People who have lost a right hand below the elbow need a powered hand that can pinch, hold a key and carry a bag. We need a prosthetic bionic hand, steered by muscle signals from the forearm. Each finger must close by itself, and the wearer must change grips without using the other hand. A held grip must not drain the battery. Fingers and thumb must survive a knock or a wrench. The wearer sets the wrist's angle with the other hand, and it stays there.

We sell through prosthetic clinics, which make the forearm socket for each wearer and do first repairs with small hand tools. The socket holds a two-cell battery and eight muscle electrodes.

We are a small firm with CNC mills, lathes, rubber presses, nylon printers and an electronics bench. Local suppliers cast, mould, forge, stamp, cut sheet, make gears and springs, and coat.

| Need | Target or limit |
|---|---|
| Volume | 200 a year |
| Cost | 12,000 dollars to the clinic; 3,500 to build |
| Socket | bore 47 mm, 15 deep; four radial M2 screws 8 mm below the rim |
| Length beyond the socket's rim | 215 mm at most |
| Palm width without thumb | 95 mm at most |
| Mass without battery | 490 g |
| Supply | 7.2 V; all drives together 39 W at most |
| Lift by one fingertip / thumb | 0.45 kg / 1.1 kg |
| Mean speed, unloaded | knuckles 78°/s, thumb 65°/s |
| Bag on four hooked fingers | 300 N, 20 mm from the knuckles |
| Push on one finger's pad / straight fingertip | 60 N / 49 N |
| Wrist | 150° each way; holds 1.5 N·m |
| Life | 500 grips a day for three years |
| Weather | rain and kitchen splashes |
| Touched surfaces | skin-safe to ISO 10993 |

**Design reasoning**

**What the loads ask of a finger**

Two cases govern. The bag puts 75 N on each finger, 20 mm from its knuckle, so 1.5 N·m tries to open a closed finger. A 49 N push on a straight fingertip bends the open finger backwards with several times that moment. The first must be held without current. The second should never reach the drive.

Changing grips without the other hand means that the thumb needs power both to swing across the palm and to flex. With four separate fingers, that makes six drives.

**Where the motors go**

A motor inside each finger would leave the palm free. But a 12 mm motor between 2 mm cheeks makes a finger at least 16 mm wide, and I want 14. The finger drives therefore lie in the palm. Each is a 15 mm wide module on a pitch of about 19.6 mm at the knuckles, inside an 86 mm palm. The fingers fan out, so the drives converge toward the wrist: the index and middle motors end only 15 mm apart, axis to axis. A 16 mm motor would not fit.

All four modules are identical. That serves the build cost: one set of fixtures makes 800 drives a year. Two proximal lengths and three fingertip lengths still give a natural outline.

**Turning a motor into a held grip**

A worm at the knuckle would lock, but the bag's 1.5 N·m would then hang on two small teeth. A screw with a long nut spreads it. The No. 10-24 screw pulls a bronze nut through 10.3 mm, and a steel link turns an 8 mm crank on the finger. The link's lever is 6.3 mm when open, 8 mm midway and 5.9 mm when closed. The bag therefore pulls with 1.5 / 0.0059 = 254 N, about 4 MPa on the 65 mm² of thread that is then engaged.

The coreless motor is wound for 23,000 rpm. At 20,000 the knuckles would reach their 78°/s only without any friction. The faster winding gives 2.2 mN·m at 0.74 A. Through 35:1 at 80%, a 1.06 mm lead at 29% and a guide at 82%, that is 87 N, or 0.55 N·m on the open finger. The screw's lead angle of 4.7° locks above a friction of about 0.07.

The fingertip is coupled by a crossed rod and curls 91° while the knuckle turns 80°. A tendon would need a return spring, and the motor would fight it in every grip. The rod both curls and straightens.

**Knocks and pushes**

The nut's pin sits in one end of a slot in the link, held there by two springs of 14 N. A knock that folds the finger stretches them and lets it give 32° before the 4 mm slot is used up.

A backward push goes into a wall on the knuckle block. On the index, rod included, it makes 49 × (74.5 + 1.06 × 41.5) mm = 5.8 N·m. Centred 5.3 mm up the wall, that is 1.1 kN, and about 200 MPa where the wall's wings join the lug. This decides 7075-T6 for links, blocks, housings and frame. Steel-backed bushes carry the same force at about 46 MPa.

**A thumb too short for the finger's drive**

A finger drive is 75 mm from knuckle to motor tail; the thumb is 72 mm from axis to tip. Here a worm wins, because its motor ends 47 mm from the axis. Both axes use the same motor with 62:1, a single-start worm and a 28-tooth wheel: 2.2 mN·m × 62 × 73% × 28 × 29% = 0.8 N·m.

A worm has no give, so each wheel sits on a tolerance ring that slips at 1.6 N·m, about 25 N at the thumb's pad. A magnet on the hub and a Hall sensor on the case read the joint itself, so a slip loses no position.

**A wrist that turns by hand and carries a bag**

A detent would hold better, but only at fixed angles. I use friction: a 220 N wave spring presses two faces at about 20 mm radius. At a friction of 0.2 that holds 220 × 0.2 × 0.02 × 2 = 1.8 N·m. The bag's 300 N exceeds the spring, so the retaining ring has a rim 0.05 mm from the friction washer, which takes the rest.

A cable through the wrist would need a stop. A four-pole coaxial connector carries power and data and lets the wrist turn all round.

**Skin, grip and weather**

Skin safety favours silicone for the palm cover, fingertips, thumb tip and boot. Sixteen headed studs button the 1.8 mm cover into a nylon shell, so grip shear does not hang on glue. A pleated bellows closes the thumb's root. The knuckle notches stay open, because a seal there would drag on every finger. The boards are coated instead, with sockets, coaxial plug, switch and buzzer masked.

**Making 200 a year**

Moulded shells would be cheaper each, but nine steel tools at perhaps 8,000 dollars come to 360 dollars a hand in the first year. The nine shells, caps and cores are therefore printed in PA12. Rubber and silicone need only small press moulds. Metal is milled or turned from stock, and flat links are laser-cut from spring steel. The throated worm wheels are bought, as are motors, bearings, finger bushes and springs.

**Wiring**

Each motor has its own plugged lead, and no wire enters a finger. The flexion lead is clamped in the thumb and again at the thumb base, with slack between for both thumb motions. The wrist board reads the electrodes; the control board under the back cover drives the motors.

**Assembly and service**

Finger modules are built and shimmed on the bench. Frame and thumb base go onto the wrist plate, then the palm shell. The fingers slide in through their notches and are screwed from behind. Palm cover, thumb, control board, boot and back cover follow, and the wrist closes last. A finger comes out again once the back cover and control board are off, so a clinic can swap one.

**Check against the brief**

The model below doesn't have the give for a finger that is forced open. That holds up its release, and so does the buyer's answer on mass.

- Volume: not shown. Only the rubber and silicone pieces need moulds, but the machine hours for 200 hands have to be added up.
- Cost: not costed. Identical drives, printed nylon and a hand-set wrist serve it.
- Socket: met; 46.96 mm spigot, 15 mm deep, screws 8 mm below the rim.
- Length: met, 192.5 mm. Palm width: met, 86 mm.
- Mass: missed. Finger drives 160 g, thumb 110, fingers 76, wrist 65, frame 58, skins 62 and boards 25 make about 556 g. Six motors are the price of changing grips unaided. I see no cheap way to save the 66 g, so I ask the buyer: may the hand weigh 556 g, plus what the springs that the finger drives still need will add?
- Supply: 6 × 0.9 A × 7.2 V = 38.9 W, which leaves nothing for the tolerance of the bridges' limit, so it isn't shown. That is 5.4 A through a 5 A fuse, so a long stall of all six may blow it. The control software must hold their sum below 5 A, or 36 W.
- Fingertip lift: too narrow to call. The open index is the worst case: 0.55 / (0.0745 + 1.06 × 0.0415) = 4.6 N against 4.4 N, on assumed friction. The bridges' limit of 0.9 A would give 5.7 N; whether the motor stands that for a lift has to be worked out, then tested.
- Thumb lift: 0.8 / 0.065 = 12 N against 10.8 N, but the thumb's own weight and the boot's drag still have to be taken off.
- Speed: to be tested. The motor's free speed moves the nut at 23,000 / 60 / 35 × 1.06 mm = 11.6 mm/s, so its 10.3 mm take 0.89 s and the knuckle's 80° go at 90°/s mean. That leaves 13% for friction in the drive. At the thumb the free speed gives 79°/s, which leaves 18% for friction and the boot's drag.
- Bag: met in screw and link by calculation, with 254 N / 3.6 mm² = 71 MPa beside the link's slot; the whole hand is to be load-tested.
- Pad push of 60 N: met; 22 mm from the knuckle it makes 1.3 N·m, less than the bag.
- Straight fingertip: met on the stop, by calculation: 200 MPa, where 7075-T6 yields at about 500. Off the stop the screw takes the push, and about 43 N on a half-closed finger, or 32 N on an almost straight one, brings its thrust bearing to its static rating. The block has no room for a larger one, so the spring asked for under Knocks must give first.
- Wrist: range met, with no stop. Holding is 1.8 N·m by calculation, to be tested.
- Life: to be tested. The worm wheels are the doubt, with two small teeth bearing at a time; their wear over 550,000 grips is to be calculated first.
- Weather: to be tested. Water can enter at the knuckle notches, and the finger motors behind them still need protection.
- Skin safety: to be tested, above all the nitrile pads and the paint.
- Held grip without motor current: holds only as long as friction in screws and worms stays above about 0.08. With old grease I reckon on 0.17; with fresh PTFE grease it must be measured.
- Knocks: missed when a finger is forced open; the rest is to be tested. The thumb gives about both its axes, but a finger gives only when a knock folds it, not when it is forced open or sideways. The drive must also give when the finger is forced open, above the bag's 254 N but below the thrust bearing's static rating; the spring for that has to be worked out, and may lengthen the module. For a sideways wrench, the strength of cheeks and knuckle pin must be calculated.
- Grips: fist, key grip and pinch are to be tested on the first hand.

design.py (build123d, millimetres) builds the pieces and their assembly, and ends with product, the parts list, where each made piece names the folder of its shop programs. Part 1 of 3:

FILE: design.py
"""Myoelectric prosthetic hand, right: six drives, ten joints and a friction wrist."""
import math
from bisect import bisect
from collections import namedtuple
from functools import cache
from itertools import accumulate, pairwise

from build123d import *


# ---------------------------------------------------------------- skeleton
# A finger's own frame: origin on its knuckle axis, x along that axis, z toward the tip, the palm side at -y.
Finger = namedtuple("Finger", "x z fan proximal distal")
PROXIMAL = {"long": 40, "short": 33}  # knuckle to middle joint
DISTAL = {"long": 46.5, "medium": 39, "short": 35.5}  # middle joint to tip
FINGERS = {
    "index": Finger(30.3, 122.7, 3.5, "short", "long"),
    "middle": Finger(10.7, 128.5, 0, "long", "medium"),
    "ring": Finger(-9, 128.5, -2, "long", "medium"),
    "little": Finger(-28.7, 120.2, -4, "short", "short"),
}
KNUCKLE_RANGE = 80
WRIST_Y = -3.5
OPPOSITION_AT = (21, -22.5, 57)
THUMB_HEADING = -15  # the thumb's plane, about z from the palm's
FLEXION_OUT, FLEXION_UP = 24, 10  # flexion axis from the opposition wheel
THUMB_LEAN = 38

# ---------------------------------------------------------------- skin
# Rows: station, then from and to across, from and to in depth, fullness (back, front), widest line.
PALM_ROWS = [
    (30.5, -23, 23, -26.5, 19.5, (2, 2), -3.5),
    (34, -25.5, 26, -26.5, 20, (2.2, 2.2), -3),
    (38, -30, 31, -26.5, 20.5, (2.6, 2.5), -1.5),
    (45, -35, 36, -26, 21, (3.1, 3), 0),
    (58, -39.5, 38, -24.5, 21, (3.5, 3.7), 1.5),
    (72, -41.5, 39, -21.5, 21, (3.6, 4.4), 2),
    (88, -42.5, 40.5, -17.5, 20.5, (3.8, 5.4), 2),
    (104, -42.5, 42, -16.5, 19.5, (4.2, 6), 2),
    (115, -42.5, 43.5, -16, 18, (4.4, 6), 2),
    (122, -42, 43.5, -15, 16, (4.4, 5.4), 2),
    (126, -40, 42, -13.5, 14, (4, 4.4), 2),
    (129, -33.5, 34.5, -11.5, 12.5, (3.4, 3.4), 2),
    (132, -23.5, 22.5, -8.5, 10.5, (2.8, 2.8), 2),
    (134.5, -13, 12.5, -4.5, 7.5, (2.3, 2.3), 2),
    (135.7, -5, 5.5, -1, 4.5, (2, 2), 2),
    (136, -1.5, 2, 0.8, 3.2, (2, 2), 2),
]
PARTING_Y = 4  # palm cover against back cover
COVER_WALL, SHELL_WALL, BACK_WALL, LIP, LIP_SQUEEZE = 1.8, 1.3, 1.6, 1.2, 0.3
STUD_D, STUD_HEAD_D, STUD_HEAD, STUD_PLAY = 4, 5.4, 0.9, 0.1  # they button the cover to the shell
COVER_STUDS = [(-9, 35.5), (2, 35), (-24, 47), (-4, 49), (-16, 59), (-29, 66), (-4, 67), (-18, 81), (-31, 84),
               (-18.5, 97), (1, 97), (20, 89), (20, 101), (-19, 113), (1, 116), (20.5, 113)]  # x, z
NOTCH_W, NOTCH_R, NOTCH_DROP, NOTCH_BACK, NOTCH_EDGE, SILL_Y = 16.2, 2.5, 7.9, 8.2, 1.2, -10.3
GROOVE_R, GROOVE_DEPTH, GROOVE_PITCH, LONG_GROOVES = 1.7, 0.8, 6.2, 4
LONG_GROOVE = [(-41.3, 101.2), (-33, 104), (-24.5, 106.3), (-7, 109.3), (10.5, 109), (25, 107.6), (40.5, 105.5)]  # x, z of the top one
SHORT_GROOVES = [[(-40, 77.1), (-33, 78.6), (-26, 80.3), (-13, 82.4), (0, 84)],
                 [(-39.5, 71.4), (-32, 71.8), (-26, 72.6), (-15, 74.4), (-3.5, 76)]]
BOOT_BEAD = [(2, 37), (2, 48), (2, 60), (3, 70), (6, 77.5), (12.5, 82.3), (22, 83), (29, 81), (34.5, 76.5)]
BEAD_R, BEAD_HEIGHT = 1.7, 0.7

TIP_BASE, TIP_WALL = 6.3, 2.2
TIP_ROOT = (TIP_BASE, -7.2, 7.2, -7.3, 6.9, 2.7)
TIP_ROWS = [  # stations count back from the tip
    (-24, -6.9, 6.9, -7, 6.3, 2.6),
    (-19, -6.7, 6.7, -7.7, 5.2, 2.5),
    (-13, -6.6, 6.6, -10.6, 2.4, 2.4),
    (-8, -6.5, 6.5, -12.4, -0.4, 2.3),
    (-4, -5.7, 5.7, -12.7, -3, 2.2),
    (-1.4, -3.9, 3.9, -11.8, -5.3, 2),
    (-0.3, -1.9, 1.9, -10.3, -7.1, 2),
    (0, -0.7, 0.7, -9.4, -8.2, 2),
]

# The thumb's own frame: origin on the flexion axis, x toward the tip, y toward the nail.
THUMB_ROWS = [
    (-10, -1.2, 18.6, -10.4, 10.4, 3.2),
    (1, -1.2, 21.3, -11.3, 11.3, 3.2),
    (17, -1.4, 21.4, -11, 11, 3.2),
    (32, -1.1, 20.9, -10.7, 10.7, 3),
    (42, -0.3, 20.4, -10.4, 10.4, 2.7),
    (47, -0.7, 19.9, -10.2, 10.2, 2.6),
    (52, -3.2, 17.5, -10, 10, 2.5),
    (57, -5.7, 14.6, -9.7, 9.7, 2.4),
    (62, -6.4, 11.7, -9, 9, 2.3),
    (66.7, -5.1, 8.5, -7.4, 7.4, 2.1),
    (69.8, -3, 5.8, -5, 5, 2),
    (71.4, -0.8, 3.2, -2.4, 2.4, 2),
    (71.8, 0.5, 1.8, -0.8, 0.8, 2),
]
THUMB_SEAM = [(17.2, -5), (17, 4), (-0.5, 25)]
NAIL, NAIL_DEPTH, NAIL_LINE = [(75, -0.6), (62.5, 4.6), (56, 11.8), (56, 20), (75, 20)], 0.35, 0.7
THUMB_FACET = [(-12, -10.75), (50, -10.2)]  # x, z of the flat on the thumb's side

# Boot rings: front x, y; back x, y; middle height; half height; lean toward the thumb; fullness.
BOOT_RINGS = [
    (4.5, -15, 31, -6.5, 58, 21.5, 0, 2.7),
    (4.5, -24, 34.5, -9, 58, 22.3, 1, 2.7),
    (7.5, -32, 37, -10.8, 57.5, 22.6, 5, 2.7),
    (15, -38, 39.2, -12, 56.4, 22, 6, 2.7),
    (23.5, -41.5, 41.6, -12.6, 55.4, 21, 5, 2.8),
    (32, -42.4, 45, -13.4, 56.2, 20.2, -1, 3.3),
    (40.3, -42.8, 49.9, -14.6, 59.7, 18.1, -14, 3.8),
    (48.9, -43.2, 55.7, -17.6, 64.6, 15.4, -26, 3.9),
]
BOOT_WALL, FOLDS, FOLD_HEIGHT, CUFF_BEAD = 1.2, 3, 1.1, 0.4
# Pleats in the boot's back, in the swivel's frame: station, lean, lowest and highest point. They pay out 25 mm in opposition
PLEATS, PLEAT_CREST, PLEAT_T, PLEAT_WALL = [(18, 0, -18, 15), (25.5, -8, -12.5, 17.5)], 21.5, 3.8, 1
CUFF_GROOVE, CUFF_STRETCH = (1.5, 0.7), 0.5  # the groove is deep in front, and shallow at the rear
LAP_T, LAP_X, LAP_Y, LAP_Z, LAP_R, LAP_GRIP = 0.9, 1, -6.5, (33, 83), 16, 0.2  # the boot's flange under the palm cover
FLAP_L, FLAP_Y, FLAP_Z, FLAP_SQUEEZE = 5.7, (5, 15.8), 11.5, 0.2  # the cuff's flap on the rear shell
CUFF_SCREWS, CUFF_CLAMP_W, CUFF_CLAMP_T = [(7.2, 6.8), (3.8, 13.8)], 4, 0.8

# ---------------------------------------------------------------- holes
# kind: drill, ream or tap; sink: diameter of the countersink or lead-in at its mouth.
Drilling = namedtuple("Drilling", "kind d at along depth sink blind", defaults=(0, False))
LEAD_D, LEAD = 0.19 * IN, IN / 24  # the lead screws and their nuts are No. 10-24 UNC
PITCH = {1.6: 0.35, 2: 0.4, 3: 0.5, LEAD_D: LEAD}
RIGHT, LEFT, BACK, FRONT, UP, DOWN = (1, 0, 0), (-1, 0, 0), (0, 1, 0), (0, -1, 0), (0, 0, 1), (0, 0, -1)
STANDING = (Align.CENTER, Align.CENTER, Align.MIN)
M2_SINK, M3_SINK = 4.5, 6.8


def swung(radius, angle):
    """(y, z) of a point on a finger joint, the angle counted from the finger's line toward the palm."""
    return -radius * math.sin(math.radians(angle)), radius * math.cos(math.radians(angle))


def polar(radius, angle):
    return radius * math.cos(math.radians(angle)), radius * math.sin(math.radians(angle))


# ---------------------------------------------------------------- finger linkage
PIVOT_D, LINK_PIN_SEAT, ROD_PIN_L, PIN_PRESS = 3, 2, 8, 0.02
PIVOT_SEAT, LINK_PIN_D = PIVOT_D - PIN_PRESS, LINK_PIN_SEAT + PIN_PRESS
Bush = namedtuple("Bush", "bore d flange_d length flange")
FINGER_BUSH, BUSH_LEAD_IN, BUSH_PRESS = Bush(3.04, 4.5, 7.5, 1.5, 0.5), 0.25, 0.03
KNUCKLE_BUSH = Bush(3.04, 4.5, 7, 3.25, 0.75)  # wrapped steel, 3 x 4.5 x 4
CRANK_R = 8
CRANK = swung(CRANK_R, 90 - KNUCKLE_RANGE / 2)
ROD_FOOT, ROD_HEAD = swung(6.4, -27), swung(5.7, 59)  # on the knuckle block and on the distal clevis
FINGER_W, CHANNEL_W, SIDE_PLAY, CLEVIS_W, SLOT_W = 14, 10, 0.1, 5.2, 1.8
LUGS_W, KNUCKLE_W = (CHANNEL_W - 2 * (bush.flange + SIDE_PLAY) for bush in (FINGER_BUSH, KNUCKLE_BUSH))
CHEEK_R, FACE_Y, WEB_Y, WEB_SHORT = 5.8, -8.2, -6.2, 8.6
CRANK_BOSS_Y, CRANK_BOSS_Z, CRANK_SLOT_Z = -4, (2.6, 9), 8.4
EDGE_R, POCKET_R = 1, 1.6
PAD_W, PAD_END_W, PAD_T, PAD_SEAT, PAD_SLIT = 11, 9.7, 1.9, 0.6, 6.5
PAD_L = {"long": 18.5, "short": 14}
CAP_FROM, CAP_CROWN = 9, 2
SHEET_T, EYE_R, EYE_D, ROD_W, ROD_BOW = 1.5, 2.2, 2.07, 3, 0.8
LINK_L, LINK_W, LINK_SLOT, LINK_GIVE = 21.2, 4.6, 2.2, 4
LINK_TAIL, TAIL_W, TAIL_EYE_R = (-26, 1.8), 2, 1.9  # from the nut's pin, along the link and toward the palm
SPRING_WIRE, SPRING_D, SPRING_COILS, SPRING_STRETCH, SPRING_X = 0.7, 4.5, 21, 5, 4.1
ANCHOR_L, ANCHOR_NECK_D, ANCHOR_GROOVE = 11, 1.5, 0.9
CLEVIS_BACK, CLEVIS_WALL_Y, CLEVIS_TOP, BRIDGE_TOP = 4, 2.6, 8.5, 10.5
TANG_W, TANG_FRONT, TANG_BACK, TANG_TOP, TANG_PLAY = 5, -3.3, (2.7, -0.3), 20, 0.15
PIN_HEAD_D, PIN_HEAD, PIN_PLAY, CLIP_D, CLIP_GROOVE, PIN_TAIL = 4.5, 0.7, 0.03, 1.9, 0.55, 0.9

# ---------------------------------------------------------------- finger drive
MODULE_W, SEAT_Y, SCREW_Y = 15, 7.5, 1
BLOCK_Z, BLOCK_FRONT, LUG_R, LUG_TOP, ROD_SLOT_Z = (-13.5, -8.7), -3.7, 3.3, 8, 3.1
MODULE_SCREW_X, BLOCK_SCREW_Z, HOUSING_SCREW_Z = 5.4, -6.3, -24
SPRING_PIN_D, SPRING_PIN_L, MODULE_PINS = 1.5, 8, [(side * 5.6, 5.45) for side in (-1, 1)]
Bearing = namedtuple("Bearing", "bore d width")
THRUST_BEARING, TAIL_BUSH = Bearing(3, 8, 3.5), Bearing(4.5, 6, 3.5)  # the first is an F3-8M
SHIM = Bearing(3, 6, 0.3)  # DIN 988, picked for each drive to leave 0.05 to 0.15 of float
SEAT_LEAD_IN, BOND_GAP, END_FLOAT, THRUST_Z = 0.4, 0.02, 0.1, BLOCK_Z[0] + 0.7
THREAD_PLAY, JOURNAL_PLAY = 0.1, 0.06
RELIEF_D, RELIEF_L, COLLAR_D, COLLAR_T = 3.4, 1.6, 6, 1.2
COUPLING_W, COUPLING_DEPTH, COUPLING_SPARE = 2, 2.6, 0.4
WALL_Z, HOUSING_FRONT, RAIL_Y = (-41.3, -36.8), -4, 3.4
TEE_W, TEE_Y, TEE_END, NECK_W = 7.2, (5, 6.5), -34.3, 4.6  # the nut's T-slot
NUT_W, NUT_L, NUT_PLAY, NUT_PIN_Y, NUT_FRONT, NUT_SLOT_Y, EAR_R, EAR_ROOT_Z = 7, 10.2, 0.04, -7, -2.4, -4.2, 2.2, -3
NUT_Z = CRANK[1] - math.sqrt(LINK_L ** 2 - (CRANK[0] - NUT_PIN_Y) ** 2)

# Gearmotors: 12 mm coreless, 7.2 V, 23000 rpm free, 3 mN m an ampere, 0.74 A for the second that a grip takes, held to 0.9 A by their bridges.
MOTOR_D, MOTOR_L, MOTOR_FLANGE_D, MOTOR_FLANGE, MOTOR_PCD, MOTOR_PILOT, MOTOR_WALL = 12, 34, 12.8, 4.5, 10.4, 1.2, 4.5
MOTOR_PILOT_D, MOTOR_SHAFT_D, MOTOR_FLAT, MOTOR_LEAD_Z = 4.5, 3, 1.1, -31.5
TAIL_BUSH_Z = WALL_Z[0] + MOTOR_PILOT + 0.3
TAIL_Z = TAIL_BUSH_Z + END_FLOAT
COLLAR_Z = (TAIL_Z + TAIL_BUSH.width, TAIL_Z + TAIL_BUSH.width + COLLAR_T)
THREAD_END, SHOULDER_Z = COLLAR_Z[1] + RELIEF_L, THRUST_Z - SHIM.width

# ---------------------------------------------------------------- thumb drives
# A worm case's own frame: origin on the wheel, z along its shaft, the worm along x at +y, the motor at +x.
MODULE, TEETH, WORM_D, PRESSURE_ANGLE, BACKLASH = 0.5, 28, 6, 20, 0.08
CENTRES = (MODULE * TEETH + WORM_D) / 2
WORM_LEAD = math.pi * MODULE
WORM_L, WORM_THREAD_L, WORM_HUB_D = 11.9, 7.9, 4.6
WHEEL_D, WHEEL_FACE, WHEEL_L, WHEEL_HUB_D, WHEEL_BORE = 15.2, 4.5, 9.9, 10, 8
MAGNET_D, MAGNET_T, MAGNET_GAP, SENSOR, SENSOR_AT = 12, 1, 0.1, (5, 3, 1.5), (2.2, 7.5)
MAGNET_Z = WHEEL_L / 2 - MAGNET_GAP - MAGNET_T
GUARD_R = 8.5
GUARD_WALL, GUARD_WRAP, GUARD_ROOM_W, GUARD_NOTCH_R = 0.7, 130, 6, 6.3
GUARD_WAY_X, GUARD_WAY_W = 14.6, 10.6  # where the guard dips into the swivel's web
CLUTCH_D, CLUTCH_W, CLUTCH_PLAY, HUB_RECESS_D, HUB_RECESS = 7, 7, 0.03, 6.2, 0.8  # groove for an 8 x 7 tolerance ring
CASE_W, CAVITY_W, CAVITY_L, CAVITY_R, CASE_R = 14, 10, 17, 1.6, 5
CASE_X, CASE_Y, FAR_WALL_Y = (-11, CAVITY_L / 2 + MOTOR_WALL), (2.5, 17), 13.3
GUIDE_D, GUIDE_FLANGE_D, GUIDE_L = MOTOR_PILOT_D, 5.8, 2.5
GUIDE_BORE = {"near": MOTOR_SHAFT_D, "far": 2}
SHAFT_D, SHAFT_FLAT, SHAFT_PLAY, SHAFT_PRESS, SHAFT_HEAD_D, SHAFT_HEAD = 5, 1.8, 0.03, 0.03, 6.5, 0.6
THUMB_BUSH = Bush(SHAFT_D + 0.03, 6, 8, 2.7, 0.5)
FORK_IN, FORK_OUT, FORK_CORNER, WEB_X, SWIVEL_R, ARM_R, ARM_RISE = 7.6, 10.8, 2.6, (12, 16.2), 5.5, 4.6, 28
OPPOSITION_RANGE, FLEXION_RANGE = (-10, 80), (-5, 50)
STOP_NOSE_Y, STOP_NOSE_W = 6.6, 9.2  # the base's stop for the swivel's web
CHIN_X, CHIN_Z, HEEL_CHAMFER = 18.8, (-2, 1.2), 0.7  # the swivel's stop for the carrier's heel
PEG_D, PEG_L, PEG_AT, HEEL_X, GEARHEAD_L = 6, 2, (3.5, 8.8), -4.6, 12  # where the thumb's shells bear on its drive
THUMB_BONE_ROWS = [
    (-1, -0.3, 20.4, -10.1, 10.1, 3.2),
    (17, -0.2, 20.2, -9.8, 9.8, 3.2),
    (32, 0.1, 19.7, -9.5, 9.5, 3),
    (42, 0.8, 19.2, -9.1, 9.1, 2.7),
    (47, 1, 18.4, -8.9, 8.9, 2.6),
    (52, 1.1, 15.8, -8.4, 8.4, 2.5),
    (58, 1.3, 12, -7.3, 7.3, 2.3),
    (63, 2, 8, -4.5, 4.5, 2),
    (64.5, 3.5, 5.5, -1.5, 1.5, 2),
]
THUMB_STEP, THUMB_SPLIT, TIP_STRETCH = 0.35, 0.5, 0.4
THUMB_WINDOW = [(-12, -8), (11, -8), (11, 0.8), (16.2, 0.8), (16.2, 5), (-12, 5)]
THUMB_SCREWS, THUMB_SCREW_Z = [(22, 2), (22, 18), (58, 6.5)], 2.3

# ---------------------------------------------------------------- wrist
SPIGOT_D, SPIGOT_L = 47, 15  # the forearm socket's lamination seat
RING_BORE, RING_TOP, LEDGE_Z, LEDGE_D = 43, 20.5, (12, 15), 33.4
WRIST_D, COLLAR_TOP, COLLAR_FLANGE_Z, COLLAR_ROOM_D, COLLAR_BORE = 53, 28, 25, 45, 38.4
HUB_D, HUB_BORE, HUB_SHOULDER_Z, HUB_END_Z, HUB_THREAD, FINE_PITCH = 36, 31.8, 23, 18.5, 35, 0.75
PLATE_D, PLATE_Z, DECK_D, DECK_Z = 46, (28.8, 30.4), 36, 32
COLLAR_CONE, HUB_PLAY, RING_PRESS, HUB_RELIEF_D, HUB_RELIEF = 6, 0.08, 0.04, 33.9, 1.1
WASHER_T, WASHER_D, WAVE_D, WAVE_H, RETAINER_D, RETAINER_T = 1, (36.3, 43), (36.4, 40.2), 1.3, 42.6, 4
RIM_BORE, RIM_GAP, KEYWAY_W, TAB_PLAY = 40.6, 0.05, 3.2, 0.2
RETAINER_STEP_D, RETAINER_STEP = 41, 1.2  # room for the tips of the collar screws
WASHER_Z = COLLAR_FLANGE_Z - WASHER_T
RETAINER_Z = (WASHER_Z - WAVE_H - RETAINER_T, WASHER_Z - WAVE_H)
COAX_D, COAX_PIN_D, COAX_TOP = 10, 6, 35
GROMMET_HOLE, GROMMET_D, GROMMET_LIP = 12, 14, 1.2
WRIST_SCREW_X, WRIST_SCREW_Y = 7.5, 10.5
TOE_SCREWS, FRAME_PINS, BASE_PIN = [(-12.3, -3.2), (12.3, -3.2)], [(-12.3, 5), (12.3, 5)], (0, -WRIST_SCREW_Y)  # from the wrist's axis
SOCKET_SCREW_Z, COLLAR_SCREW_Z = 7, 18
WRIST_BOARD_D, WRIST_BOARD_SCREWS = 42.4, [polar(18.9, a) for a in (90, 210, 330)]

# ---------------------------------------------------------------- palm
FRAME_BACK, BOSS_Y, BOSS_D, RIB_Y, BEAM_Y, FOOT_H = 10, 12, 5.2, 4, 0, 7
TOE_X, TOE_H, BEAM_TOP, FRAME_TOP, MOTOR_BED_W, EAR_W = (8.3, 16), 5.5, 100, -0.5, 12.4, 1.4  # the top counts from each knuckle
FRAME_WINDOW = [(-10, 40.5), (11, 40.5), (13.5, 47), (14, 70), (15, 76), (15, 95), (5.5, 95), (5.5, 76), (-2.5, 76), (-2.5, 95),
                (-12, 95), (-12, 56), (-10, 47)]  # open behind the motors, whose leads slide along it
BOARD_X, BOARD_Z, BOARD_T = (-20, 21), (60, 114), 1
BOARD_SCREWS = [(x, z) for x in (-16.5, 17.5) for z in (62.7, 110.5)]
COVER_SCREWS, COVER_SEAT_Y = [(-27.5, 103), (29.5, 104.5), (-14.5, 49.5), (16.5, 49.5)], 13.6
SHELL_POSTS = [(-16, 72), (1.7, 80), (-13, 42.5)]
POST_D, POST_W = 5, 4  # the two upper posts have flats, where the link springs pass them
SHELL_RIB_T, SHELL_RIB_Z, SHELL_RIB_PLAY, STUD_ROOM_D, STUD_ROOM_Y = 1.6, (90, 123), 0.5, 6.4, -10
BUTTON_AT, BUTTON_D, BUTTON_SEAT_Y, SWITCH_H = (0.5, 84.2), 11, 18.6, 2.1
MOTOR_SOCKETS = {  # reference, side of the board (+1 toward the thumb) and height
    "flexion": ("J2", 1, 71.8), "index": ("J3", 1, 83.3), "middle": ("J4", 1, 93.3),
    "opposition": ("J5", -1, 71.8), "little": ("J6", -1, 83.3), "ring": ("J7", -1, 93.3),
}
BUZZER_AT, VENT_D, VENT_T, VENT_SEAT_Y = (-11.5, 103), 10, 0.3, 17
LEG_X, LEG_Y = (6.5, CASE_X[1]), (5, 12)  # the thumb base's leg, in its case's frame
LEAD_BUNDLE_D, CLAMP_WALL, CLAMP_REACH, CLAMP_SCREW_Z = 2.5, 0.6, 4.2, 17.9
LEG_END, LEG_TOE = OPPOSITION_AT[2] - DECK_Z, OPPOSITION_AT[0] + WRIST_SCREW_X + 3.5


# ---------------------------------------------------------------- sculpted bodies
UPRIGHT = Plane((0, 0, 0), x_dir=(0, 0, 1), z_dir=(0, 1, 0))  # rows that run along z, across x, deep in y


def section(x, y0, y1, z0, z1, n, mid):
    """The outline across X at x: y0 to y1 wide at height mid, z0 to z1 high. n above and below: 2 an ellipse, 6 nearly square."""
    y, half, edges = (y0 + y1) / 2, (y1 - y0) / 2, []
    for high, power in zip((z1 - mid, z0 - mid), n):
        turns = [k * math.pi / 400 for k in range(401)]
        rise = [abs(math.sin(t)) ** (2 / power) if 0 < k < 400 else 0 for k, t in enumerate(turns)]
        fine = [Vector(x, y + half * math.copysign(abs(math.cos(t)) ** (2 / power), math.cos(t)), mid + high * r) for t, r in zip(turns, rise)]
        run = [0, *accumulate((b - a).length for a, b in zip(fine, fine[1:]))]
        spots = [(bisect(run, s := run[-1] * k / 12) - 1, s) for k in range(1, 12)]
        points = [fine[0], *(fine[i] + (fine[i + 1] - fine[i]) * ((s - run[i]) / (run[i + 1] - run[i])) for i, s in spots), fine[-1]]
        ways = [Vector(0, 0, way * high).normalized() * (run[-1] / 12) for way in (1, -1)]
        edges.append(Edge.make_spline(points, ways, parameters=list(range(13)), scale=False))
    return Wire(edges)


def even(rows, count):
    """Rows at even steps, on curves that pass through the given ones and never overshoot them."""
    flat = [(*r[:5], *(r[5] if isinstance(r[5], tuple) else (r[5], r[5])), r[6] if len(r) > 6 else (r[3] + r[4]) / 2) for r in rows]
    steps = [math.hypot(b[0] - a[0], max(abs(v - u) for u, v in zip(a[1:5], b[1:5]))) for a, b in zip(flat, flat[1:])]
    rates = [[(v - u) / h for u, v in zip(a, b)] for a, b, h in zip(flat, flat[1:], steps)]
    slopes = [rates[0], *([2 * p * q / (p + q) if p * q > 0 else 0 for p, q in zip(a, b)] for a, b in zip(rates, rates[1:])), rates[-1]]
    out = []
    for i in range(count):
        s, k = i * sum(steps) / (count - 1), 0
        while k < len(steps) - 1 and s > steps[k]:
            s, k = s - steps[k], k + 1
        t, h = s / steps[k], steps[k]
        r = [(1 + 2 * t) * (1 - t) ** 2 * a + t * (1 - t) ** 2 * h * p + t * t * (3 - 2 * t) * b + t * t * (t - 1) * h * q
             for a, b, p, q in zip(flat[k], flat[k + 1], slopes[k], slopes[k + 1])]
        out.append((*r[:5], (r[5], r[6]), r[7]))
    return out


def inset(rows, wall):
    """The rows of the surface that lies one wall inside; the first stays on its station."""
    out = []
    for k, row in enumerate(rows):
        a, b = rows[max(k - 1, 0)], rows[min(k + 1, len(rows) - 1)]
        flare = [(b[i] - a[i]) / (b[0] - a[0]) * (-1) ** i for i in range(1, 5)]
        shift = wall * math.sin(sum(map(math.atan, flare)) / 4) * bool(k)
        sides = [row[i] + (-1) ** i * (s * shift - wall * math.hypot(1, s)) for i, s in zip(range(1, 5), flare)]
        out.append((row[0] + shift, *sides, *row[5:]))
    return out


def body(rows, wall=0.0, count=20, at=Plane.XY):
    """A smooth solid through the rows, or the room one wall inside it."""
    return Solid.make_loft([at * section(*r) for r in inset(even(rows, count), wall)])


def slab(x0=-200, x1=200, y0=-200, y1=200, z0=-200, z1=300):
    """A box between the given limits."""
    return Solid.make_box(x1 - x0, y1 - y0, z1 - z0, Plane((x0, y0, z0)))


@cache
def palm_body(wall=0.0):
    return body(PALM_ROWS, wall, 30, UPRIGHT)


@cache
def tip_body(size, wall=0.0):
    return body([TIP_ROOT, *((DISTAL[size] + r[0], *r[1:]) for r in TIP_ROWS)], wall, 20, UPRIGHT)


@cache
def thumb_body(wall=0.0):
    return body(THUMB_ROWS, wall, 28)


@cache
def boot_body(wall=0.0):
    """The bellows: rings that fan from the palm round to the thumb."""
    curves = [Edge.make_spline([Vector(k, v) for k, v in enumerate(column)], parameters=list(range(len(column)))) for column in zip(*BOOT_RINGS)]
    rings = []
    for k in (i / 5 for i in range(5 * len(BOOT_RINGS) - 4)):
        fx, fy, bx, by, z, high, lean, n = (curve.geom_adaptor().Value(k).Y() for curve in curves)
        fold = FOLD_HEIGHT * math.cos(2 * math.pi * k) * max(0, min(1, 1.5 * (k - 1), 2 * (FOLDS + 2 - k)))
        front, back = Vector(fx, fy, z), Vector(bx, by, z)
        across = (back - front).normalized()
        front, back, high = front - across * fold, back + across * fold / 5, high + 0.7 * fold - wall
        ring = Plane((front + back) / 2, x_dir=(across.Y, -across.X, 0), z_dir=(0, 0, 1)).location * Rot(0, lean, 0)
        wide = (back - front).length / 2 - wall
        halves = section(0, -wide, wide, -high, high, (n, n), 0).edges()
        rings.append(ring * Wire([half.trim(start, start + 0.5) for half in halves for start in (0, 0.5)]))
    return Solid.make_loft(rings)


def on_palm(points, lift):
    """The spots over the palm's face at points (x, z), standing lift above it."""
    face, out = palm_body().faces().sort_by(Axis.Y)[0], []
    for x, z in points:
        spot, normal = min(face.find_intersection_points(Axis((x, -60, z), (0, 1, 0))), key=lambda hit: hit[0].Y)
        out.append(spot + normal * lift)
    return out


def cord(points, radius, lift, run_out):
    """A round cord laid along the palm; its ends run out by that much more lift."""
    plan = Edge.make_spline([Vector(x, z) for x, z in points])
    places = [(p.X, p.Y) for p in (plan @ ((1 - math.cos(math.pi * k / 14)) / 4 + k / 28) for k in range(15))]
    ends = on_palm([places[0], places[-1]], lift + run_out)
    path = Edge.make_spline([ends[0], *on_palm(places[1:-1], lift), ends[1]])
    seam = Vector(0, math.copysign(1, -lift), 0)
    stations = [Plane(path @ t, x_dir=seam.cross(path % t).cross(-(path % t)), z_dir=path % t) for t in (k / 16 for k in range(17))]
    return Solid.make_loft([Wire.make_circle(radius, plane) for plane in stations])


@cache
def palm_grooves():
    lines = [[(x * (1 - 0.012 * k), z - GROOVE_PITCH * k) for x, z in LONG_GROOVE] for k in range(LONG_GROOVES)]
    return [cord(line, GROOVE_R, GROOVE_R - GROOVE_DEPTH, 0.4) for line in lines + SHORT_GROOVES]


@cache
def palm_outside():
    """The palm's front with its rounded knuckle notches, its grip grooves and the bead round the boot."""
    with BuildPart() as palm:
        add(palm_body() & slab(y1=PARTING_Y))
        add(knuckle_notches(), mode=Mode.SUBTRACT)
        fillet([e for e in palm.edges(Select.LAST) if e.geom_type == GeomType.BSPLINE and e.center().Y < PARTING_Y - 0.1
                and any(notch.is_inside(e.center(), 0.01) for notch in knuckle_notches())], NOTCH_EDGE)
        add(palm_grooves(), mode=Mode.SUBTRACT)
        add(cord(BOOT_BEAD, BEAD_R, BEAD_HEIGHT - BEAD_R, -0.9))
    return palm.part


@cache
def knuckle_notches():
    with BuildPart() as notch:
        with BuildSketch(Plane.XZ.offset(-NOTCH_BACK)):
            with Locations((0, -NOTCH_DROP)):
                RectangleRounded(NOTCH_W, 30, NOTCH_R, align=(Align.CENTER, Align.MIN))
        extrude(amount=40)
    return [knuckle(name) * notch.part for name in FINGERS]


# ---------------------------------------------------------------- frames
def knuckle(name):
    finger = FINGERS[name]
    return Pos(finger.x, 0, finger.z) * Rot(0, finger.fan, 0)


def middle_joint(name):
    return knuckle(name) * Pos(0, 0, PROXIMAL[FINGERS[name].proximal])


WRIST = Pos(0, WRIST_Y, 0)
BASE = Pos(OPPOSITION_AT) * Rot(0, 180, 0)
SWIVEL = Pos(OPPOSITION_AT) * Rot(0, 0, THUMB_HEADING)
THUMB = SWIVEL * Pos(FLEXION_OUT, 0, FLEXION_UP) * Rot(-90, 0, 0) * Rot(0, 0, THUMB_LEAN - 90)
CASES = {"opposition": BASE, "flexion": THUMB}
WHEELS = {"opposition": Pos(OPPOSITION_AT), "flexion": THUMB}  # z toward the magnet and its sensor
# The wheel shafts in the swivel: z toward the head, x toward the flat, which looks away from the grip's load.
SHAFTS = {"opposition": Plane((0, 0, 0), x_dir=BACK, z_dir=UP).location, "flexion": Plane((FLEXION_OUT, 0, FLEXION_UP), x_dir=UP, z_dir=BACK).location}


def spot(frame, x=0, y=0, z=0):
    """A point of a frame, in the product's coordinates."""
    return (frame * Pos(x, y, z)).position


def way(frame, direction):
    return spot(frame, *direction) - spot(frame)


def pointing(at, direction):
    return Plane(at, z_dir=direction).location


def on_frame(name, x, z):
    """(x, z) in the palm of a point of a finger module."""
    point = spot(knuckle(name), x, 0, z)
    return point.X, point.Z


# ---------------------------------------------------------------- features
def drilled_depth(hole):
    """How far the drill's full diameter goes into a blind hole."""
    return hole.depth + (2 * PITCH[hole.d] if hole.kind == "tap" else 0)


def drill(holes):
    """Cuts the holes into the piece that is being built."""
    cutters = []
    for hole in holes:
        mouth = Plane(hole.at, z_dir=hole.along)
        cutters.append(Solid.make_cylinder(hole.d / 2, hole.depth, mouth))
        if hole.blind:
            r, depth = (hole.d - (PITCH[hole.d] if hole.kind == "tap" else 0)) / 2, drilled_depth(hole)
            cutters.append(Solid.make_cone(r, 0, 0.6 * r, mouth.offset(depth)))
            if hole.kind == "tap":
                cutters.append(Solid.make_cylinder(r, depth, mouth))
        if hole.sink:
            cutters.append(Solid.make_cone(hole.sink / 2, hole.d / 4, hole.sink / 2 - hole.d / 4, mouth))
    add(cutters, mode=Mode.SUBTRACT)


def corners(sketch, *places):
    """The sketch's corners nearest to those places."""
    return [min(sketch.vertices(), key=lambda v: math.dist((v.X, v.Y), place)) for place in places]


def turned(profile):
    """A half section (radius, z), revolved about z."""
    with BuildPart() as piece:
        with BuildSketch(Plane.XZ):
            Polygon(*profile, align=None)
        revolve(axis=Axis.Z)
    return piece.part


def sleeve(bore, d, z0, z1):
    return turned([(bore / 2, z0), (d / 2, z0), (d / 2, z1), (bore / 2, z1)])


def flatted(d, flat, z0, z1):
    """A round bar with one flat, that far from its axis toward +x."""
    with BuildPart() as bar:
        with BuildSketch(Plane.XY.offset(z0)):
            Circle(d / 2)
            with Locations((flat, 0)):
                Rectangle(d, d, align=(Align.MIN, Align.CENTER), mode=Mode.SUBTRACT)
        extrude(amount=z1 - z0)
    return bar.part


# ---------------------------------------------------------------- fingers
def proximal_holes(size):
    length = PROXIMAL[size]
    places = [(PIVOT_SEAT, 0, 0), (PIVOT_D, 0, length), (LINK_PIN_SEAT, *CRANK)]
    return [Drilling("ream", d, (FINGER_W / 2, y, z), LEFT, FINGER_W, d + 0.4) for d, y, z in places]


def proximal_link(size):
    """A channel, open to the back: two cheeks, a web under the pad and a boss for the crank pin."""
    length = PROXIMAL[size]
    web_top = length - WEB_SHORT
    chin, shoulder, waist = (FACE_Y, 1.5), (FACE_Y, web_top), (-CHEEK_R, web_top + 2)
    with BuildPart() as link:
        with BuildSketch(Plane.YZ) as side:
            with BuildLine():
                heel = CenterArc((0, 0), CHEEK_R, 216, 144)
                crown = CenterArc((0, length), CHEEK_R, 0, 180)
                Line(heel @ 1, crown @ 0)
                Polyline(crown @ 1, waist, shoulder, chin, heel @ 0)
            make_face()
            fillet(corners(side, waist), 3.1)
            fillet(corners(side, chin, shoulder), 2)
        extrude(amount=FINGER_W / 2, both=True)
        fillet(link.edges().group_by(Axis.X)[0] + link.edges().group_by(Axis.X)[-1], EDGE_R)
        low, high = CRANK_BOSS_Z
        for floor, start, end in ((CRANK_BOSS_Y, -10, length + 10), (WEB_Y, high, length + 10), (FACE_Y - 1, -10, low), (FACE_Y - 1, web_top, length + 10)):
            with BuildSketch(Plane.XZ.offset(-floor)):
                with Locations((0, (start + end) / 2)):
                    RectangleRounded(CHANNEL_W, end - start, POCKET_R)
            extrude(amount=-20, mode=Mode.SUBTRACT)
        with BuildSketch(Plane.XZ):  # way for the drive link
            with Locations((0, CRANK_SLOT_Z / 2)):
                SlotOverall(CRANK_SLOT_Z, SLOT_W, rotation=90)
        extrude(amount=10, mode=Mode.SUBTRACT)
        with BuildSketch(Plane.XZ.offset(-FACE_Y - PAD_SEAT)):  # seat that keys the pad
            with Locations((0, web_top - PAD_L[size])):
                RectangleRounded(PAD_W, 30, POCKET_R, align=(Align.CENTER, Align.MIN))
        extrude(amount=2, mode=Mode.SUBTRACT)
        drill(proximal_holes(size))
    return link.part


def pad(size):
    """Tapered grip pad with the slit over the coupling rod; its bonded face is z = 0, its far end y = 0."""
    with BuildPart() as grip:
        with BuildSketch() as plan:
            Polygon((-PAD_W / 2, -PAD_L[size]), (PAD_W / 2, -PAD_L[size]), (PAD_END_W / 2, 0), (-PAD_END_W / 2, 0), align=None)
            fillet(plan.vertices().group_by(Axis.Y)[0], POCKET_R)
            fillet(plan.vertices().group_by(Axis.Y)[-1], 0.8)
            SlotOverall(2 * PAD_SLIT, SLOT_W, rotation=90, mode=Mode.SUBTRACT)
        extrude(amount=PAD_T)
        fillet(grip.edges().group_by(Axis.Z)[-1], 0.6)
    return grip.part


def back_cap(size):
    """Crowned cap that closes the back of a proximal link"""
    half, length = FINGER_W / 2 - EDGE_R, PROXIMAL[size]
    with BuildPart() as cap:
        with BuildSketch(Plane.XY.offset(CAP_FROM)):
            with BuildLine():
                Polyline((-half, CHEEK_R + 0.8), (-half, CHEEK_R), (half, CHEEK_R), (half, CHEEK_R + 0.8))
                ThreePointArc((half, CHEEK_R + 0.8), (0, CHEEK_R + CAP_CROWN), (-half, CHEEK_R + 0.8))
            make_face()
        extrude(amount=length - CAP_FROM)
        fillet(cap.edges().filter_by(GeomType.CIRCLE), 0.7)
        add(slab(0.1 - CHANNEL_W / 2, CHANNEL_W / 2 - 0.1, CHEEK_R - 1.6, CHEEK_R, CAP_FROM + 5, length - CAP_FROM))
    return cap.part


def lug_holes(width, bush, rod_pin):
    """Seats for a joint's two bushes and for the coupling rod's pin."""
    return [Drilling("ream", d, (width / 2, *place), LEFT, width, d + 0.4) for d, place in ((bush.d, (0, 0)), (LINK_PIN_SEAT, rod_pin))]


CLEVIS_HOLES = lug_holes(LUGS_W, FINGER_BUSH, ROD_HEAD)
TANG = [(TANG_BACK[0], BRIDGE_TOP), (TANG_BACK[1], TANG_TOP), (TANG_FRONT, TANG_TOP), (TANG_FRONT, CLEVIS_TOP)]


@cache
def clevis_blank():
    with BuildPart() as blank:
        with BuildSketch(Plane.YZ) as side:
            with BuildLine():
                hub = CenterArc((0, 0), 4.6, 222, 138)
                eye = CenterArc(ROD_HEAD, 2.7, 120, 102)
                Line(eye @ 1, hub @ 0)
                Polyline(hub @ 1, (4.6, TIP_BASE + 0.5), *TANG, (-4.6, TIP_BASE), eye @ 0)
            make_face()
            fillet(corners(side, (-4.6, TIP_BASE), TANG[0], TANG[-1]), 3.1)
        extrude(amount=LUGS_W / 2, both=True)
        add([slab(x0=TANG_W / 2, z0=BRIDGE_TOP), slab(x1=-TANG_W / 2, z0=BRIDGE_TOP)], mode=Mode.SUBTRACT)
    return blank.part


@cache
def clevis_gap():
    """Room for the coupling rod between the lugs."""
    with BuildPart() as gap:
        for floor, top in ((CLEVIS_WALL_Y, CLEVIS_TOP), (12, CLEVIS_BACK)):
            with BuildSketch(Plane.XZ.offset(-floor)):
                with Locations((0, top)):
                    RectangleRounded(CLEVIS_W, 30, POCKET_R, align=(Align.CENTER, Align.MAX))
            extrude(amount=floor + 12)
    return gap.part


def make_distal_clevis():
    """The middle joint's lugs, with a tang that is bonded into the fingertip's core."""
    with BuildPart() as clevis:
        add(clevis_blank())
        add(clevis_gap(), mode=Mode.SUBTRACT)
        drill(CLEVIS_HOLES)
    return clevis.part


def core_blank(size):
    return tip_body(size, TIP_WALL) & slab(z0=BRIDGE_TOP)


def distal_core(size):
    """Stiff bone under the soft fingertip"""
    with BuildPart() as core:
        add(core_blank(size))
        with BuildSketch(Plane.YZ):
            Polygon(*TANG, align=None)
            offset(amount=TANG_PLAY, kind=Kind.INTERSECTION)
        extrude(amount=TANG_W / 2 + TANG_PLAY, both=True, mode=Mode.SUBTRACT)
    return core.part


def fingertip(size):
    with BuildPart() as tip:
        add(tip_body(size))
        for inside in (core_blank(size), clevis_blank(), clevis_gap()):
            add(inside, mode=Mode.SUBTRACT)
    return tip.part


def rod_line(size):
    """From the rod's pin on the knuckle block to its pin on the distal clevis, as (y, z)."""
    return Vector(ROD_HEAD[0], ROD_HEAD[1] + PROXIMAL[size]) - Vector(ROD_FOOT)


def eye_holes(*places):
    return [Drilling("ream", EYE_D, (x, 0, SHEET_T), DOWN, SHEET_T) for x in places]


def coupling_rod(size):
    """Crossed rod that curls the fingertip, bowed toward the palm to pass the middle pin."""
    length = rod_line(size).length
    with BuildPart() as rod:
        with BuildSketch() as flat:
            with BuildLine(mode=Mode.PRIVATE):
                bow = ThreePointArc((0, 0), (length / 2, ROD_BOW), (length, 0))
            SlotArc(bow, ROD_W)
            with Locations((0, 0), (length, 0)):
                Circle(EYE_R)
            fillet([v for v in flat.vertices() if 1 < v.X < length - 1], 1)
        extrude(amount=SHEET_T)
        drill(eye_holes(0, length))
    return rod.part


def make_long_proximal_link():
    return proximal_link("long")


def make_short_proximal_link():
    return proximal_link("short")


def make_long_pad():
    return pad("long")


def make_short_pad():
    return pad("short")


def make_long_back_cap():
    return back_cap("long")


def make_short_back_cap():
    return back_cap("short")


def make_long_coupling_rod():
    return coupling_rod("long")


def make_short_coupling_rod():
    return coupling_rod("short")


def make_long_distal_core():
    return distal_core("long")


def make_medium_distal_core():
    return distal_core("medium")


def make_short_distal_core():
    return distal_core("short")


def make_long_fingertip():
    return fingertip("long")


def make_medium_fingertip():
    return fingertip("medium")


def make_short_fingertip():
    return fingertip("short")


def flanged_bush(size):
    """The flange bears at z = 0 and the body points to -z; its chamfer leads the fork on"""
    with BuildPart() as bush:
        Cylinder(size.flange_d / 2, size.flange, align=STANDING)
        with Locations((0, 0, -size.length)):
            Cylinder((size.d + BUSH_PRESS) / 2, size.length, align=STANDING)
        rims = bush.edges().filter_by(GeomType.CIRCLE).sort_by(Axis.Z)
        chamfer([rims[0], rims[-1]], BUSH_LEAD_IN)
        Hole(size.bore / 2)
    return bush.part


def make_finger_bush():
    return flanged_bush(FINGER_BUSH)


def make_knuckle_bush():
    return flanged_bush(KNUCKLE_BUSH)


def make_thumb_bush():
    return flanged_bush(THUMB_BUSH)


PIN_GRIP = FINGER_W + 0.1


def make_middle_pin():
    """Headed pivot pin with a groove for a DIN 6799 clip; the head bears at z = 0."""
    r, end = (PIVOT_D - PIN_PLAY) / 2, PIN_GRIP + CLIP_GROOVE + PIN_TAIL
    with BuildPart() as pin:
        Cylinder(r, end, align=STANDING)
        with Locations((0, 0, -PIN_HEAD)):
            Cylinder(PIN_HEAD_D / 2, PIN_HEAD, align=STANDING)
        chamfer(pin.edges().sort_by(Axis.Z)[0], 0.3)
        chamfer(pin.edges().sort_by(Axis.Z)[-1], 0.2)
        add(sleeve(CLIP_D, PIN_HEAD_D, PIN_GRIP, PIN_GRIP + CLIP_GROOVE), mode=Mode.SUBTRACT)
    return pin.part


# ---------------------------------------------------------------- finger drives
LINK_HOLES = [*eye_holes(LINK_L), Drilling("ream", LINK_PIN_SEAT, (*LINK_TAIL, SHEET_T), DOWN, SHEET_T)]


def make_drive_link():
    """The nut's pin pulls by one end of the slot. It pushes by two springs to the tail, which cushion a knock, and then by the other end"""
    with BuildPart() as link:
        with BuildSketch() as flat:
            SlotCenterPoint((LINK_L / 2, 0), (0, 0), LINK_W)
            SlotCenterPoint(Vector(LINK_TAIL) / 2, (0, 0), TAIL_W)
            with Locations(LINK_TAIL):
                Circle(TAIL_EYE_R)
            fillet([v for v in flat.vertices() if v.X < -1], 1)
            with Locations(((LINK_SLOT - LINK_PIN_D + LINK_GIVE) / 2, 0)):
                SlotCenterToCenter(LINK_GIVE, LINK_SLOT, mode=Mode.SUBTRACT)
        extrude(amount=SHEET_T)
        drill(LINK_HOLES)
    return link.part


def make_anchor_pin():
    """Hardened and ground; pressed through the nut's ear or the link's tail, with a groove near each end for a spring's hook"""
    with BuildPart() as pin:
        Cylinder(LINK_PIN_D / 2, ANCHOR_L)
        chamfer(pin.edges().filter_by(GeomType.CIRCLE), 0.2)
        add([sleeve(ANCHOR_NECK_D, 2 * LINK_PIN_D, z - ANCHOR_GROOVE / 2, z + ANCHOR_GROOVE / 2) for z in (-SPRING_X, SPRING_X)], mode=Mode.SUBTRACT)
    return pin.part


def module_pin_holes(along):
    return [Drilling("drill", SPRING_PIN_D, (*place, BLOCK_Z[0]), along, SPRING_PIN_L / 2 + 0.1, SPRING_PIN_D + 0.4, True) for place in MODULE_PINS]


BLOCK_HOLES = [*lug_holes(KNUCKLE_W, KNUCKLE_BUSH, ROD_FOOT), *module_pin_holes(UP), Drilling("tap", 3, (0, SEAT_Y, BLOCK_SCREW_Z), FRONT, 6.3, blind=True)]
THRUST_SEAT = Drilling("ream", THRUST_BEARING.d + BOND_GAP, (0, SCREW_Y, BLOCK_Z[0]), UP, THRUST_Z + THRUST_BEARING.width - BLOCK_Z[0],
                       THRUST_BEARING.d + SEAT_LEAD_IN)


def make_knuckle_block():
    """Carries the knuckle's bushes, the rod's fixed pin and the screw's thrust bearing; its wall bears the load on the open finger"""
    bottom, top = BLOCK_Z
    with BuildPart() as block:
        with BuildSketch(Plane.YZ) as lug:
            with BuildLine():
                nose = CenterArc((0, 0), LUG_R, 144, 46)
                throat, peak, ridge = (-2, -7.2), (1.7, LUG_TOP), (SEAT_Y, LUG_TOP)
                Polyline(nose @ 1, throat, (BLOCK_FRONT, top), (SEAT_Y, top), ridge, peak, nose @ 0)
            make_face()
            fillet(corners(lug, throat), 2.1)
            fillet(corners(lug, peak), 2.3)
        extrude(amount=KNUCKLE_W / 2, both=True)
        with BuildSketch(Plane.YZ) as base:
            stop = CHEEK_R + 0.02
            Polygon((BLOCK_FRONT, bottom), (SEAT_Y, bottom), ridge, (stop, LUG_TOP), (stop, top), (BLOCK_FRONT, top), align=None)
            fillet(corners(base, (stop, top)), 2.1)
        extrude(amount=MODULE_W / 2, both=True)
        add(slab(-SLOT_W / 2, SLOT_W / 2, z0=ROD_SLOT_Z), mode=Mode.SUBTRACT)
        drill([THRUST_SEAT, *BLOCK_HOLES])
    return block.part


PILOT_BORE = Drilling("ream", MOTOR_PILOT_D, (0, SCREW_Y, WALL_Z[1]), DOWN, MOTOR_WALL)
TAIL_SEAT = Drilling("ream", TAIL_BUSH.d, PILOT_BORE.at, DOWN, WALL_Z[1] - TAIL_BUSH_Z, TAIL_BUSH.d + SEAT_LEAD_IN)
HOUSING_HOLES = [
    *module_pin_holes(DOWN),
    *(Drilling("drill", 1.7, (side * MOTOR_PCD / 2, SCREW_Y, WALL_Z[0]), UP, MOTOR_WALL) for side in (-1, 1)),
    *(Drilling("tap", 2, (side * MODULE_SCREW_X, RAIL_Y, HOUSING_SCREW_Z), BACK, SEAT_Y - RAIL_Y) for side in (-1, 1)),
]


def make_drive_housing():
    """Motor wall, in which the tail bush is pressed down onto a ledge, and the T-slot that guides the nut and stops it; it is pinned to the knuckle block"""
    half, (lip, floor) = MODULE_W / 2, TEE_Y
    with BuildPart() as housing:
        add(slab(-half, half, RAIL_Y, SEAT_Y, WALL_Z[0], BLOCK_Z[0]))
        add(slab(-half, half, HOUSING_FRONT, SEAT_Y, *WALL_Z))
        with BuildSketch(Plane.XZ.offset(-floor)):
            with Locations((0, WALL_Z[1])):
                RectangleRounded(NECK_W + 2 * NUT_PLAY, 30, POCKET_R, align=(Align.CENTER, Align.MIN))
        extrude(amount=10, mode=Mode.SUBTRACT)
        with BuildSketch(Plane.XZ.offset(-floor)):
            SlotCenterPoint((0, BLOCK_Z[0]), (0, TEE_END), TEE_W)
        extrude(amount=floor - lip, mode=Mode.SUBTRACT)
        drill([TAIL_SEAT, PILOT_BORE, *HOUSING_HOLES])
    return housing.part


def make_tail_bush():
    """Bears the screw's journal, and its collar when the finger opens"""
    with BuildPart() as bush:
        Cylinder((TAIL_BUSH.d + BUSH_PRESS) / 2, TAIL_BUSH.width, align=STANDING)
        chamfer(bush.edges().sort_by(Axis.Z)[0], BUSH_LEAD_IN)
        Hole(TAIL_BUSH.bore / 2)
    return bush.part

def make_lead_screw():
    """Greased screw whose slotted tail floats on the two flats of the motor's shaft, so that all its pull goes to the thrust bearing"""
    steps = [(TAIL_BUSH.bore - JOURNAL_PLAY, TAIL_Z, COLLAR_Z[0]), (COLLAR_D, *COLLAR_Z), (RELIEF_D, COLLAR_Z[1], THREAD_END), (LEAD_D, THREAD_END, SHOULDER_Z),
             (THRUST_BEARING.bore - BOND_GAP, SHOULDER_Z, THRUST_Z + THRUST_BEARING.width - 0.5)]
    with BuildPart() as screw:
        for d, low, high in steps:
            with Locations((0, 0, low)):
                Cylinder(d / 2, high - low, align=STANDING)
        ends = screw.edges().filter_by(GeomType.CIRCLE).sort_by(Axis.Z)
        chamfer([ends[0], ends[-1]], 0.3)
        add(slab(-COUPLING_W / 2, COUPLING_W / 2, z1=TAIL_Z + COUPLING_DEPTH), mode=Mode.SUBTRACT)
    return screw.part


NUT_HOLES = [Drilling("tap", LEAD_D, (0, SCREW_Y, EAR_R), DOWN, NUT_L),
             Drilling("ream", LINK_PIN_SEAT, (NUT_W / 2, NUT_PIN_Y, 0), LEFT, NUT_W, LINK_PIN_SEAT + 0.4)]


def make_drive_nut():
    """Bronze nut with a forked ear. Its greased T-foot takes the link's moment off the thread, and its round toe stops in the slot's end"""
    back, lip, bottom = TEE_Y[1] - NUT_PLAY, TEE_Y[0] + NUT_PLAY, EAR_R - NUT_L
    with BuildPart() as nut:
        with BuildSketch(Plane.YZ) as side:
            with BuildLine():
                ear = CenterArc((NUT_PIN_Y, 0), EAR_R, 90, 170)
                Polyline(ear @ 1, (NUT_FRONT, EAR_ROOT_Z), (NUT_FRONT, bottom), (back, bottom), (back, EAR_R), ear @ 0)
            make_face()
            fillet(corners(side, (NUT_FRONT, EAR_ROOT_Z)), 3.1)
        extrude(amount=NUT_W / 2, both=True)
        with BuildSketch(Plane.XZ.offset(-back)):
            with Locations((0, bottom)):
                Circle(NUT_W / 2 - NUT_PLAY)
        extrude(amount=back - lip)
        add(slab(-SLOT_W / 2, SLOT_W / 2, y1=NUT_SLOT_Y), mode=Mode.SUBTRACT)
        add([slab(*sides, lip - SLOT_W, lip) for sides in ((-NUT_W, -NECK_W / 2), (NECK_W / 2, NUT_W))], mode=Mode.SUBTRACT)
        drill(NUT_HOLES)
    return nut.part


# ---------------------------------------------------------------- thumb
def case_holes(far):
    """far: where the case ends behind its far wall."""
    return [Drilling("ream", THUMB_BUSH.d, (0, 0, -CASE_W / 2), UP, CASE_W, THUMB_BUSH.d + 0.6),
            Drilling("ream", GUIDE_D, (CASE_X[1], CENTRES, 0), LEFT, CASE_X[1] - far, GUIDE_D + 0.6),
            *(Drilling("drill", 1.7, (CASE_X[1], CENTRES + side * MOTOR_PCD / 2, 0), LEFT, MOTOR_WALL) for side in (-1, 1)),
            Drilling("drill", 3.2, (far, CENTRES - MOTOR_PCD / 2, 0), RIGHT, -CAVITY_L / 2 - far)]  # lets the inner motor screw and its key in


def on_web(y):
    """The point at that y of the base where the swivel's web stands when the thumb is right back."""
    heading = math.radians(OPPOSITION_RANGE[0] - THUMB_HEADING)
    return -(WEB_X[0] + y * math.sin(heading)) / math.cos(heading), y


STOP_NOSE_X = on_web(CENTRES)[0]
PEG_HOLE = Drilling("drill", PEG_D + 0.1, (*PEG_AT, -CASE_W / 2), UP, PEG_L + 0.3)
BASE_HOLES = [Drilling(kind, d, (OPPOSITION_AT[0] - x, WRIST_Y - WRIST_SCREW_Y - OPPOSITION_AT[1], LEG_END), DOWN, depth, blind=True)
              for kind, d, x, depth in (("tap", 3, -WRIST_SCREW_X, 5.7), ("tap", 3, WRIST_SCREW_X, 5.7), ("drill", SPRING_PIN_D, BASE_PIN[0], 5))]
CLAMP_HOLE = Drilling("tap", 2, (LEG_X[0], sum(LEG_Y) / 2, CLAMP_SCREW_Z), RIGHT, 4.2, blind=True)


@cache
def worm_case():
    """Two cheeks for the wheel's bushes between two walls for the worm's thrust guides."""
    (far, near), (low, high), wall = CASE_X, CASE_Y, CAVITY_L / 2
    with BuildPart() as case:
        with BuildSketch() as side:
            with BuildLine():
                cheek = CenterArc((0, 0), CASE_R, 180, 180)
                Polyline(cheek @ 1, (CASE_R, low), (near, low), (near, high), (wall, high), (wall, FAR_WALL_Y), (far, FAR_WALL_Y),
                         (far, low), (-CASE_R, low), cheek @ 0)
            make_face()
            fillet(corners(side, (CASE_R, low), (-CASE_R, low), (wall, FAR_WALL_Y)), 2.1)
        extrude(amount=CASE_W / 2, both=True)
        with BuildSketch(Plane.XZ):
            RectangleRounded(CAVITY_L, CAVITY_W, CAVITY_R)
        extrude(amount=20, both=True, mode=Mode.SUBTRACT)
    return case.part


def make_thumb_carrier():
    """The flexion drive's case, which walks round its wheel and carries the thumb's shells; its heel stops it open, and its cheeks shut."""
    near, low = CASE_X[1], CASE_Y[0]
    on_stop = lambda r: 270 - THUMB_LEAN + FLEXION_RANGE[1] + math.degrees(math.asin((FORK_OUT - FLEXION_UP) / r))
    with BuildPart() as carrier:
        with BuildSketch() as side:
            with BuildLine():
                hub = CenterArc((0, 0), CASE_R, 180, on_stop(CASE_R) - 180)
                rim = CenterArc((0, 0), GUARD_R, on_stop(GUARD_R), 360 - on_stop(GUARD_R))
                Line(hub @ 1, rim @ 0)
                Polyline(rim @ 1, (GUARD_R, low), (near, low), (near, CENTRES), (-CASE_R, CENTRES), hub @ 0)
            make_face()
            fillet(corners(side, polar(CASE_R, on_stop(CASE_R)), (GUARD_R, low)), 2.1)
        extrude(amount=CASE_W / 2, both=True)
        add(slab(z0=-CAVITY_W / 2, z1=CAVITY_W / 2), mode=Mode.SUBTRACT)
        add(worm_case())
        chamfer(carrier.edges().filter_by(Axis.Z).sort_by_distance((CASE_X[0], CASE_Y[0], 0))[0], HEEL_CHAMFER)
        drill([*case_holes(CASE_X[0]), PEG_HOLE])
    return carrier.part


def make_wheel_guard():
    """Bright drum, bonded between the carrier's cheeks: it shuts the wheel's teeth and grease off from the thumb's window and from the boot."""
    with BuildPart() as guard:
        with BuildSketch(Plane.XZ) as channel:
            with Locations((GUARD_NOTCH_R, 0)):
                Rectangle(GUARD_R - GUARD_NOTCH_R, WHEEL_L, align=(Align.MIN, Align.CENTER))
            Rectangle(2 * (GUARD_R - GUARD_WALL), GUARD_ROOM_W, mode=Mode.SUBTRACT)
        revolve(axis=-Axis.Z, revolution_arc=GUARD_WRAP)
        extrude(channel.sketch, amount=CASE_Y[0], dir=BACK)
    return guard.part


def make_thumb_base():
    """The opposition drive's case, on a leg that stands on the wrist plate; a nose on its far wall stops the swivel"""
    instep, far = LEG_END - FOOT_H - 1, CASE_X[0]
    with BuildPart() as base:
        with BuildSketch():
            Polygon((far, CASE_Y[0]), (far, FAR_WALL_Y), on_web(CENTRES), on_web(STOP_NOSE_Y), align=None)
        extrude(amount=CASE_W / 2, both=True)
        with BuildSketch(Plane.XZ):
            Polygon((far, -CASE_W / 2), (far, CASE_W / 2), (STOP_NOSE_X, STOP_NOSE_W / 2), (STOP_NOSE_X, -STOP_NOSE_W / 2), align=None)
        extrude(amount=20, both=True, mode=Mode.INTERSECT)
        add(worm_case())
        with BuildSketch(Plane.XZ.offset(-LEG_Y[1])) as leg:
            Polygon((LEG_X[0], CASE_W / 2), (LEG_X[1], CASE_W / 2), (LEG_X[1], instep), (LEG_TOE, instep), (LEG_TOE, LEG_END), (LEG_X[0], LEG_END), align=None)
            fillet(corners(leg, (LEG_X[1], instep)), 4)
        extrude(amount=LEG_Y[1] - LEG_Y[0])
        fillet(base.edges().filter_by(Axis.Y).sort_by_distance((LEG_X[0], sum(LEG_Y) / 2, CASE_W / 2))[0], 2.1)
        drill([*case_holes(STOP_NOSE_X), *BASE_HOLES, CLAMP_HOLE])
    return base.part


SWIVEL_HOLES = [Drilling("drill", 2 * SHAFT_FLAT - 0.1, tuple(spot(shaft, z=FORK_OUT)), tuple(way(shaft, DOWN)), 2 * FORK_OUT, SHAFT_D + 0.4)
                for shaft in SHAFTS.values()]
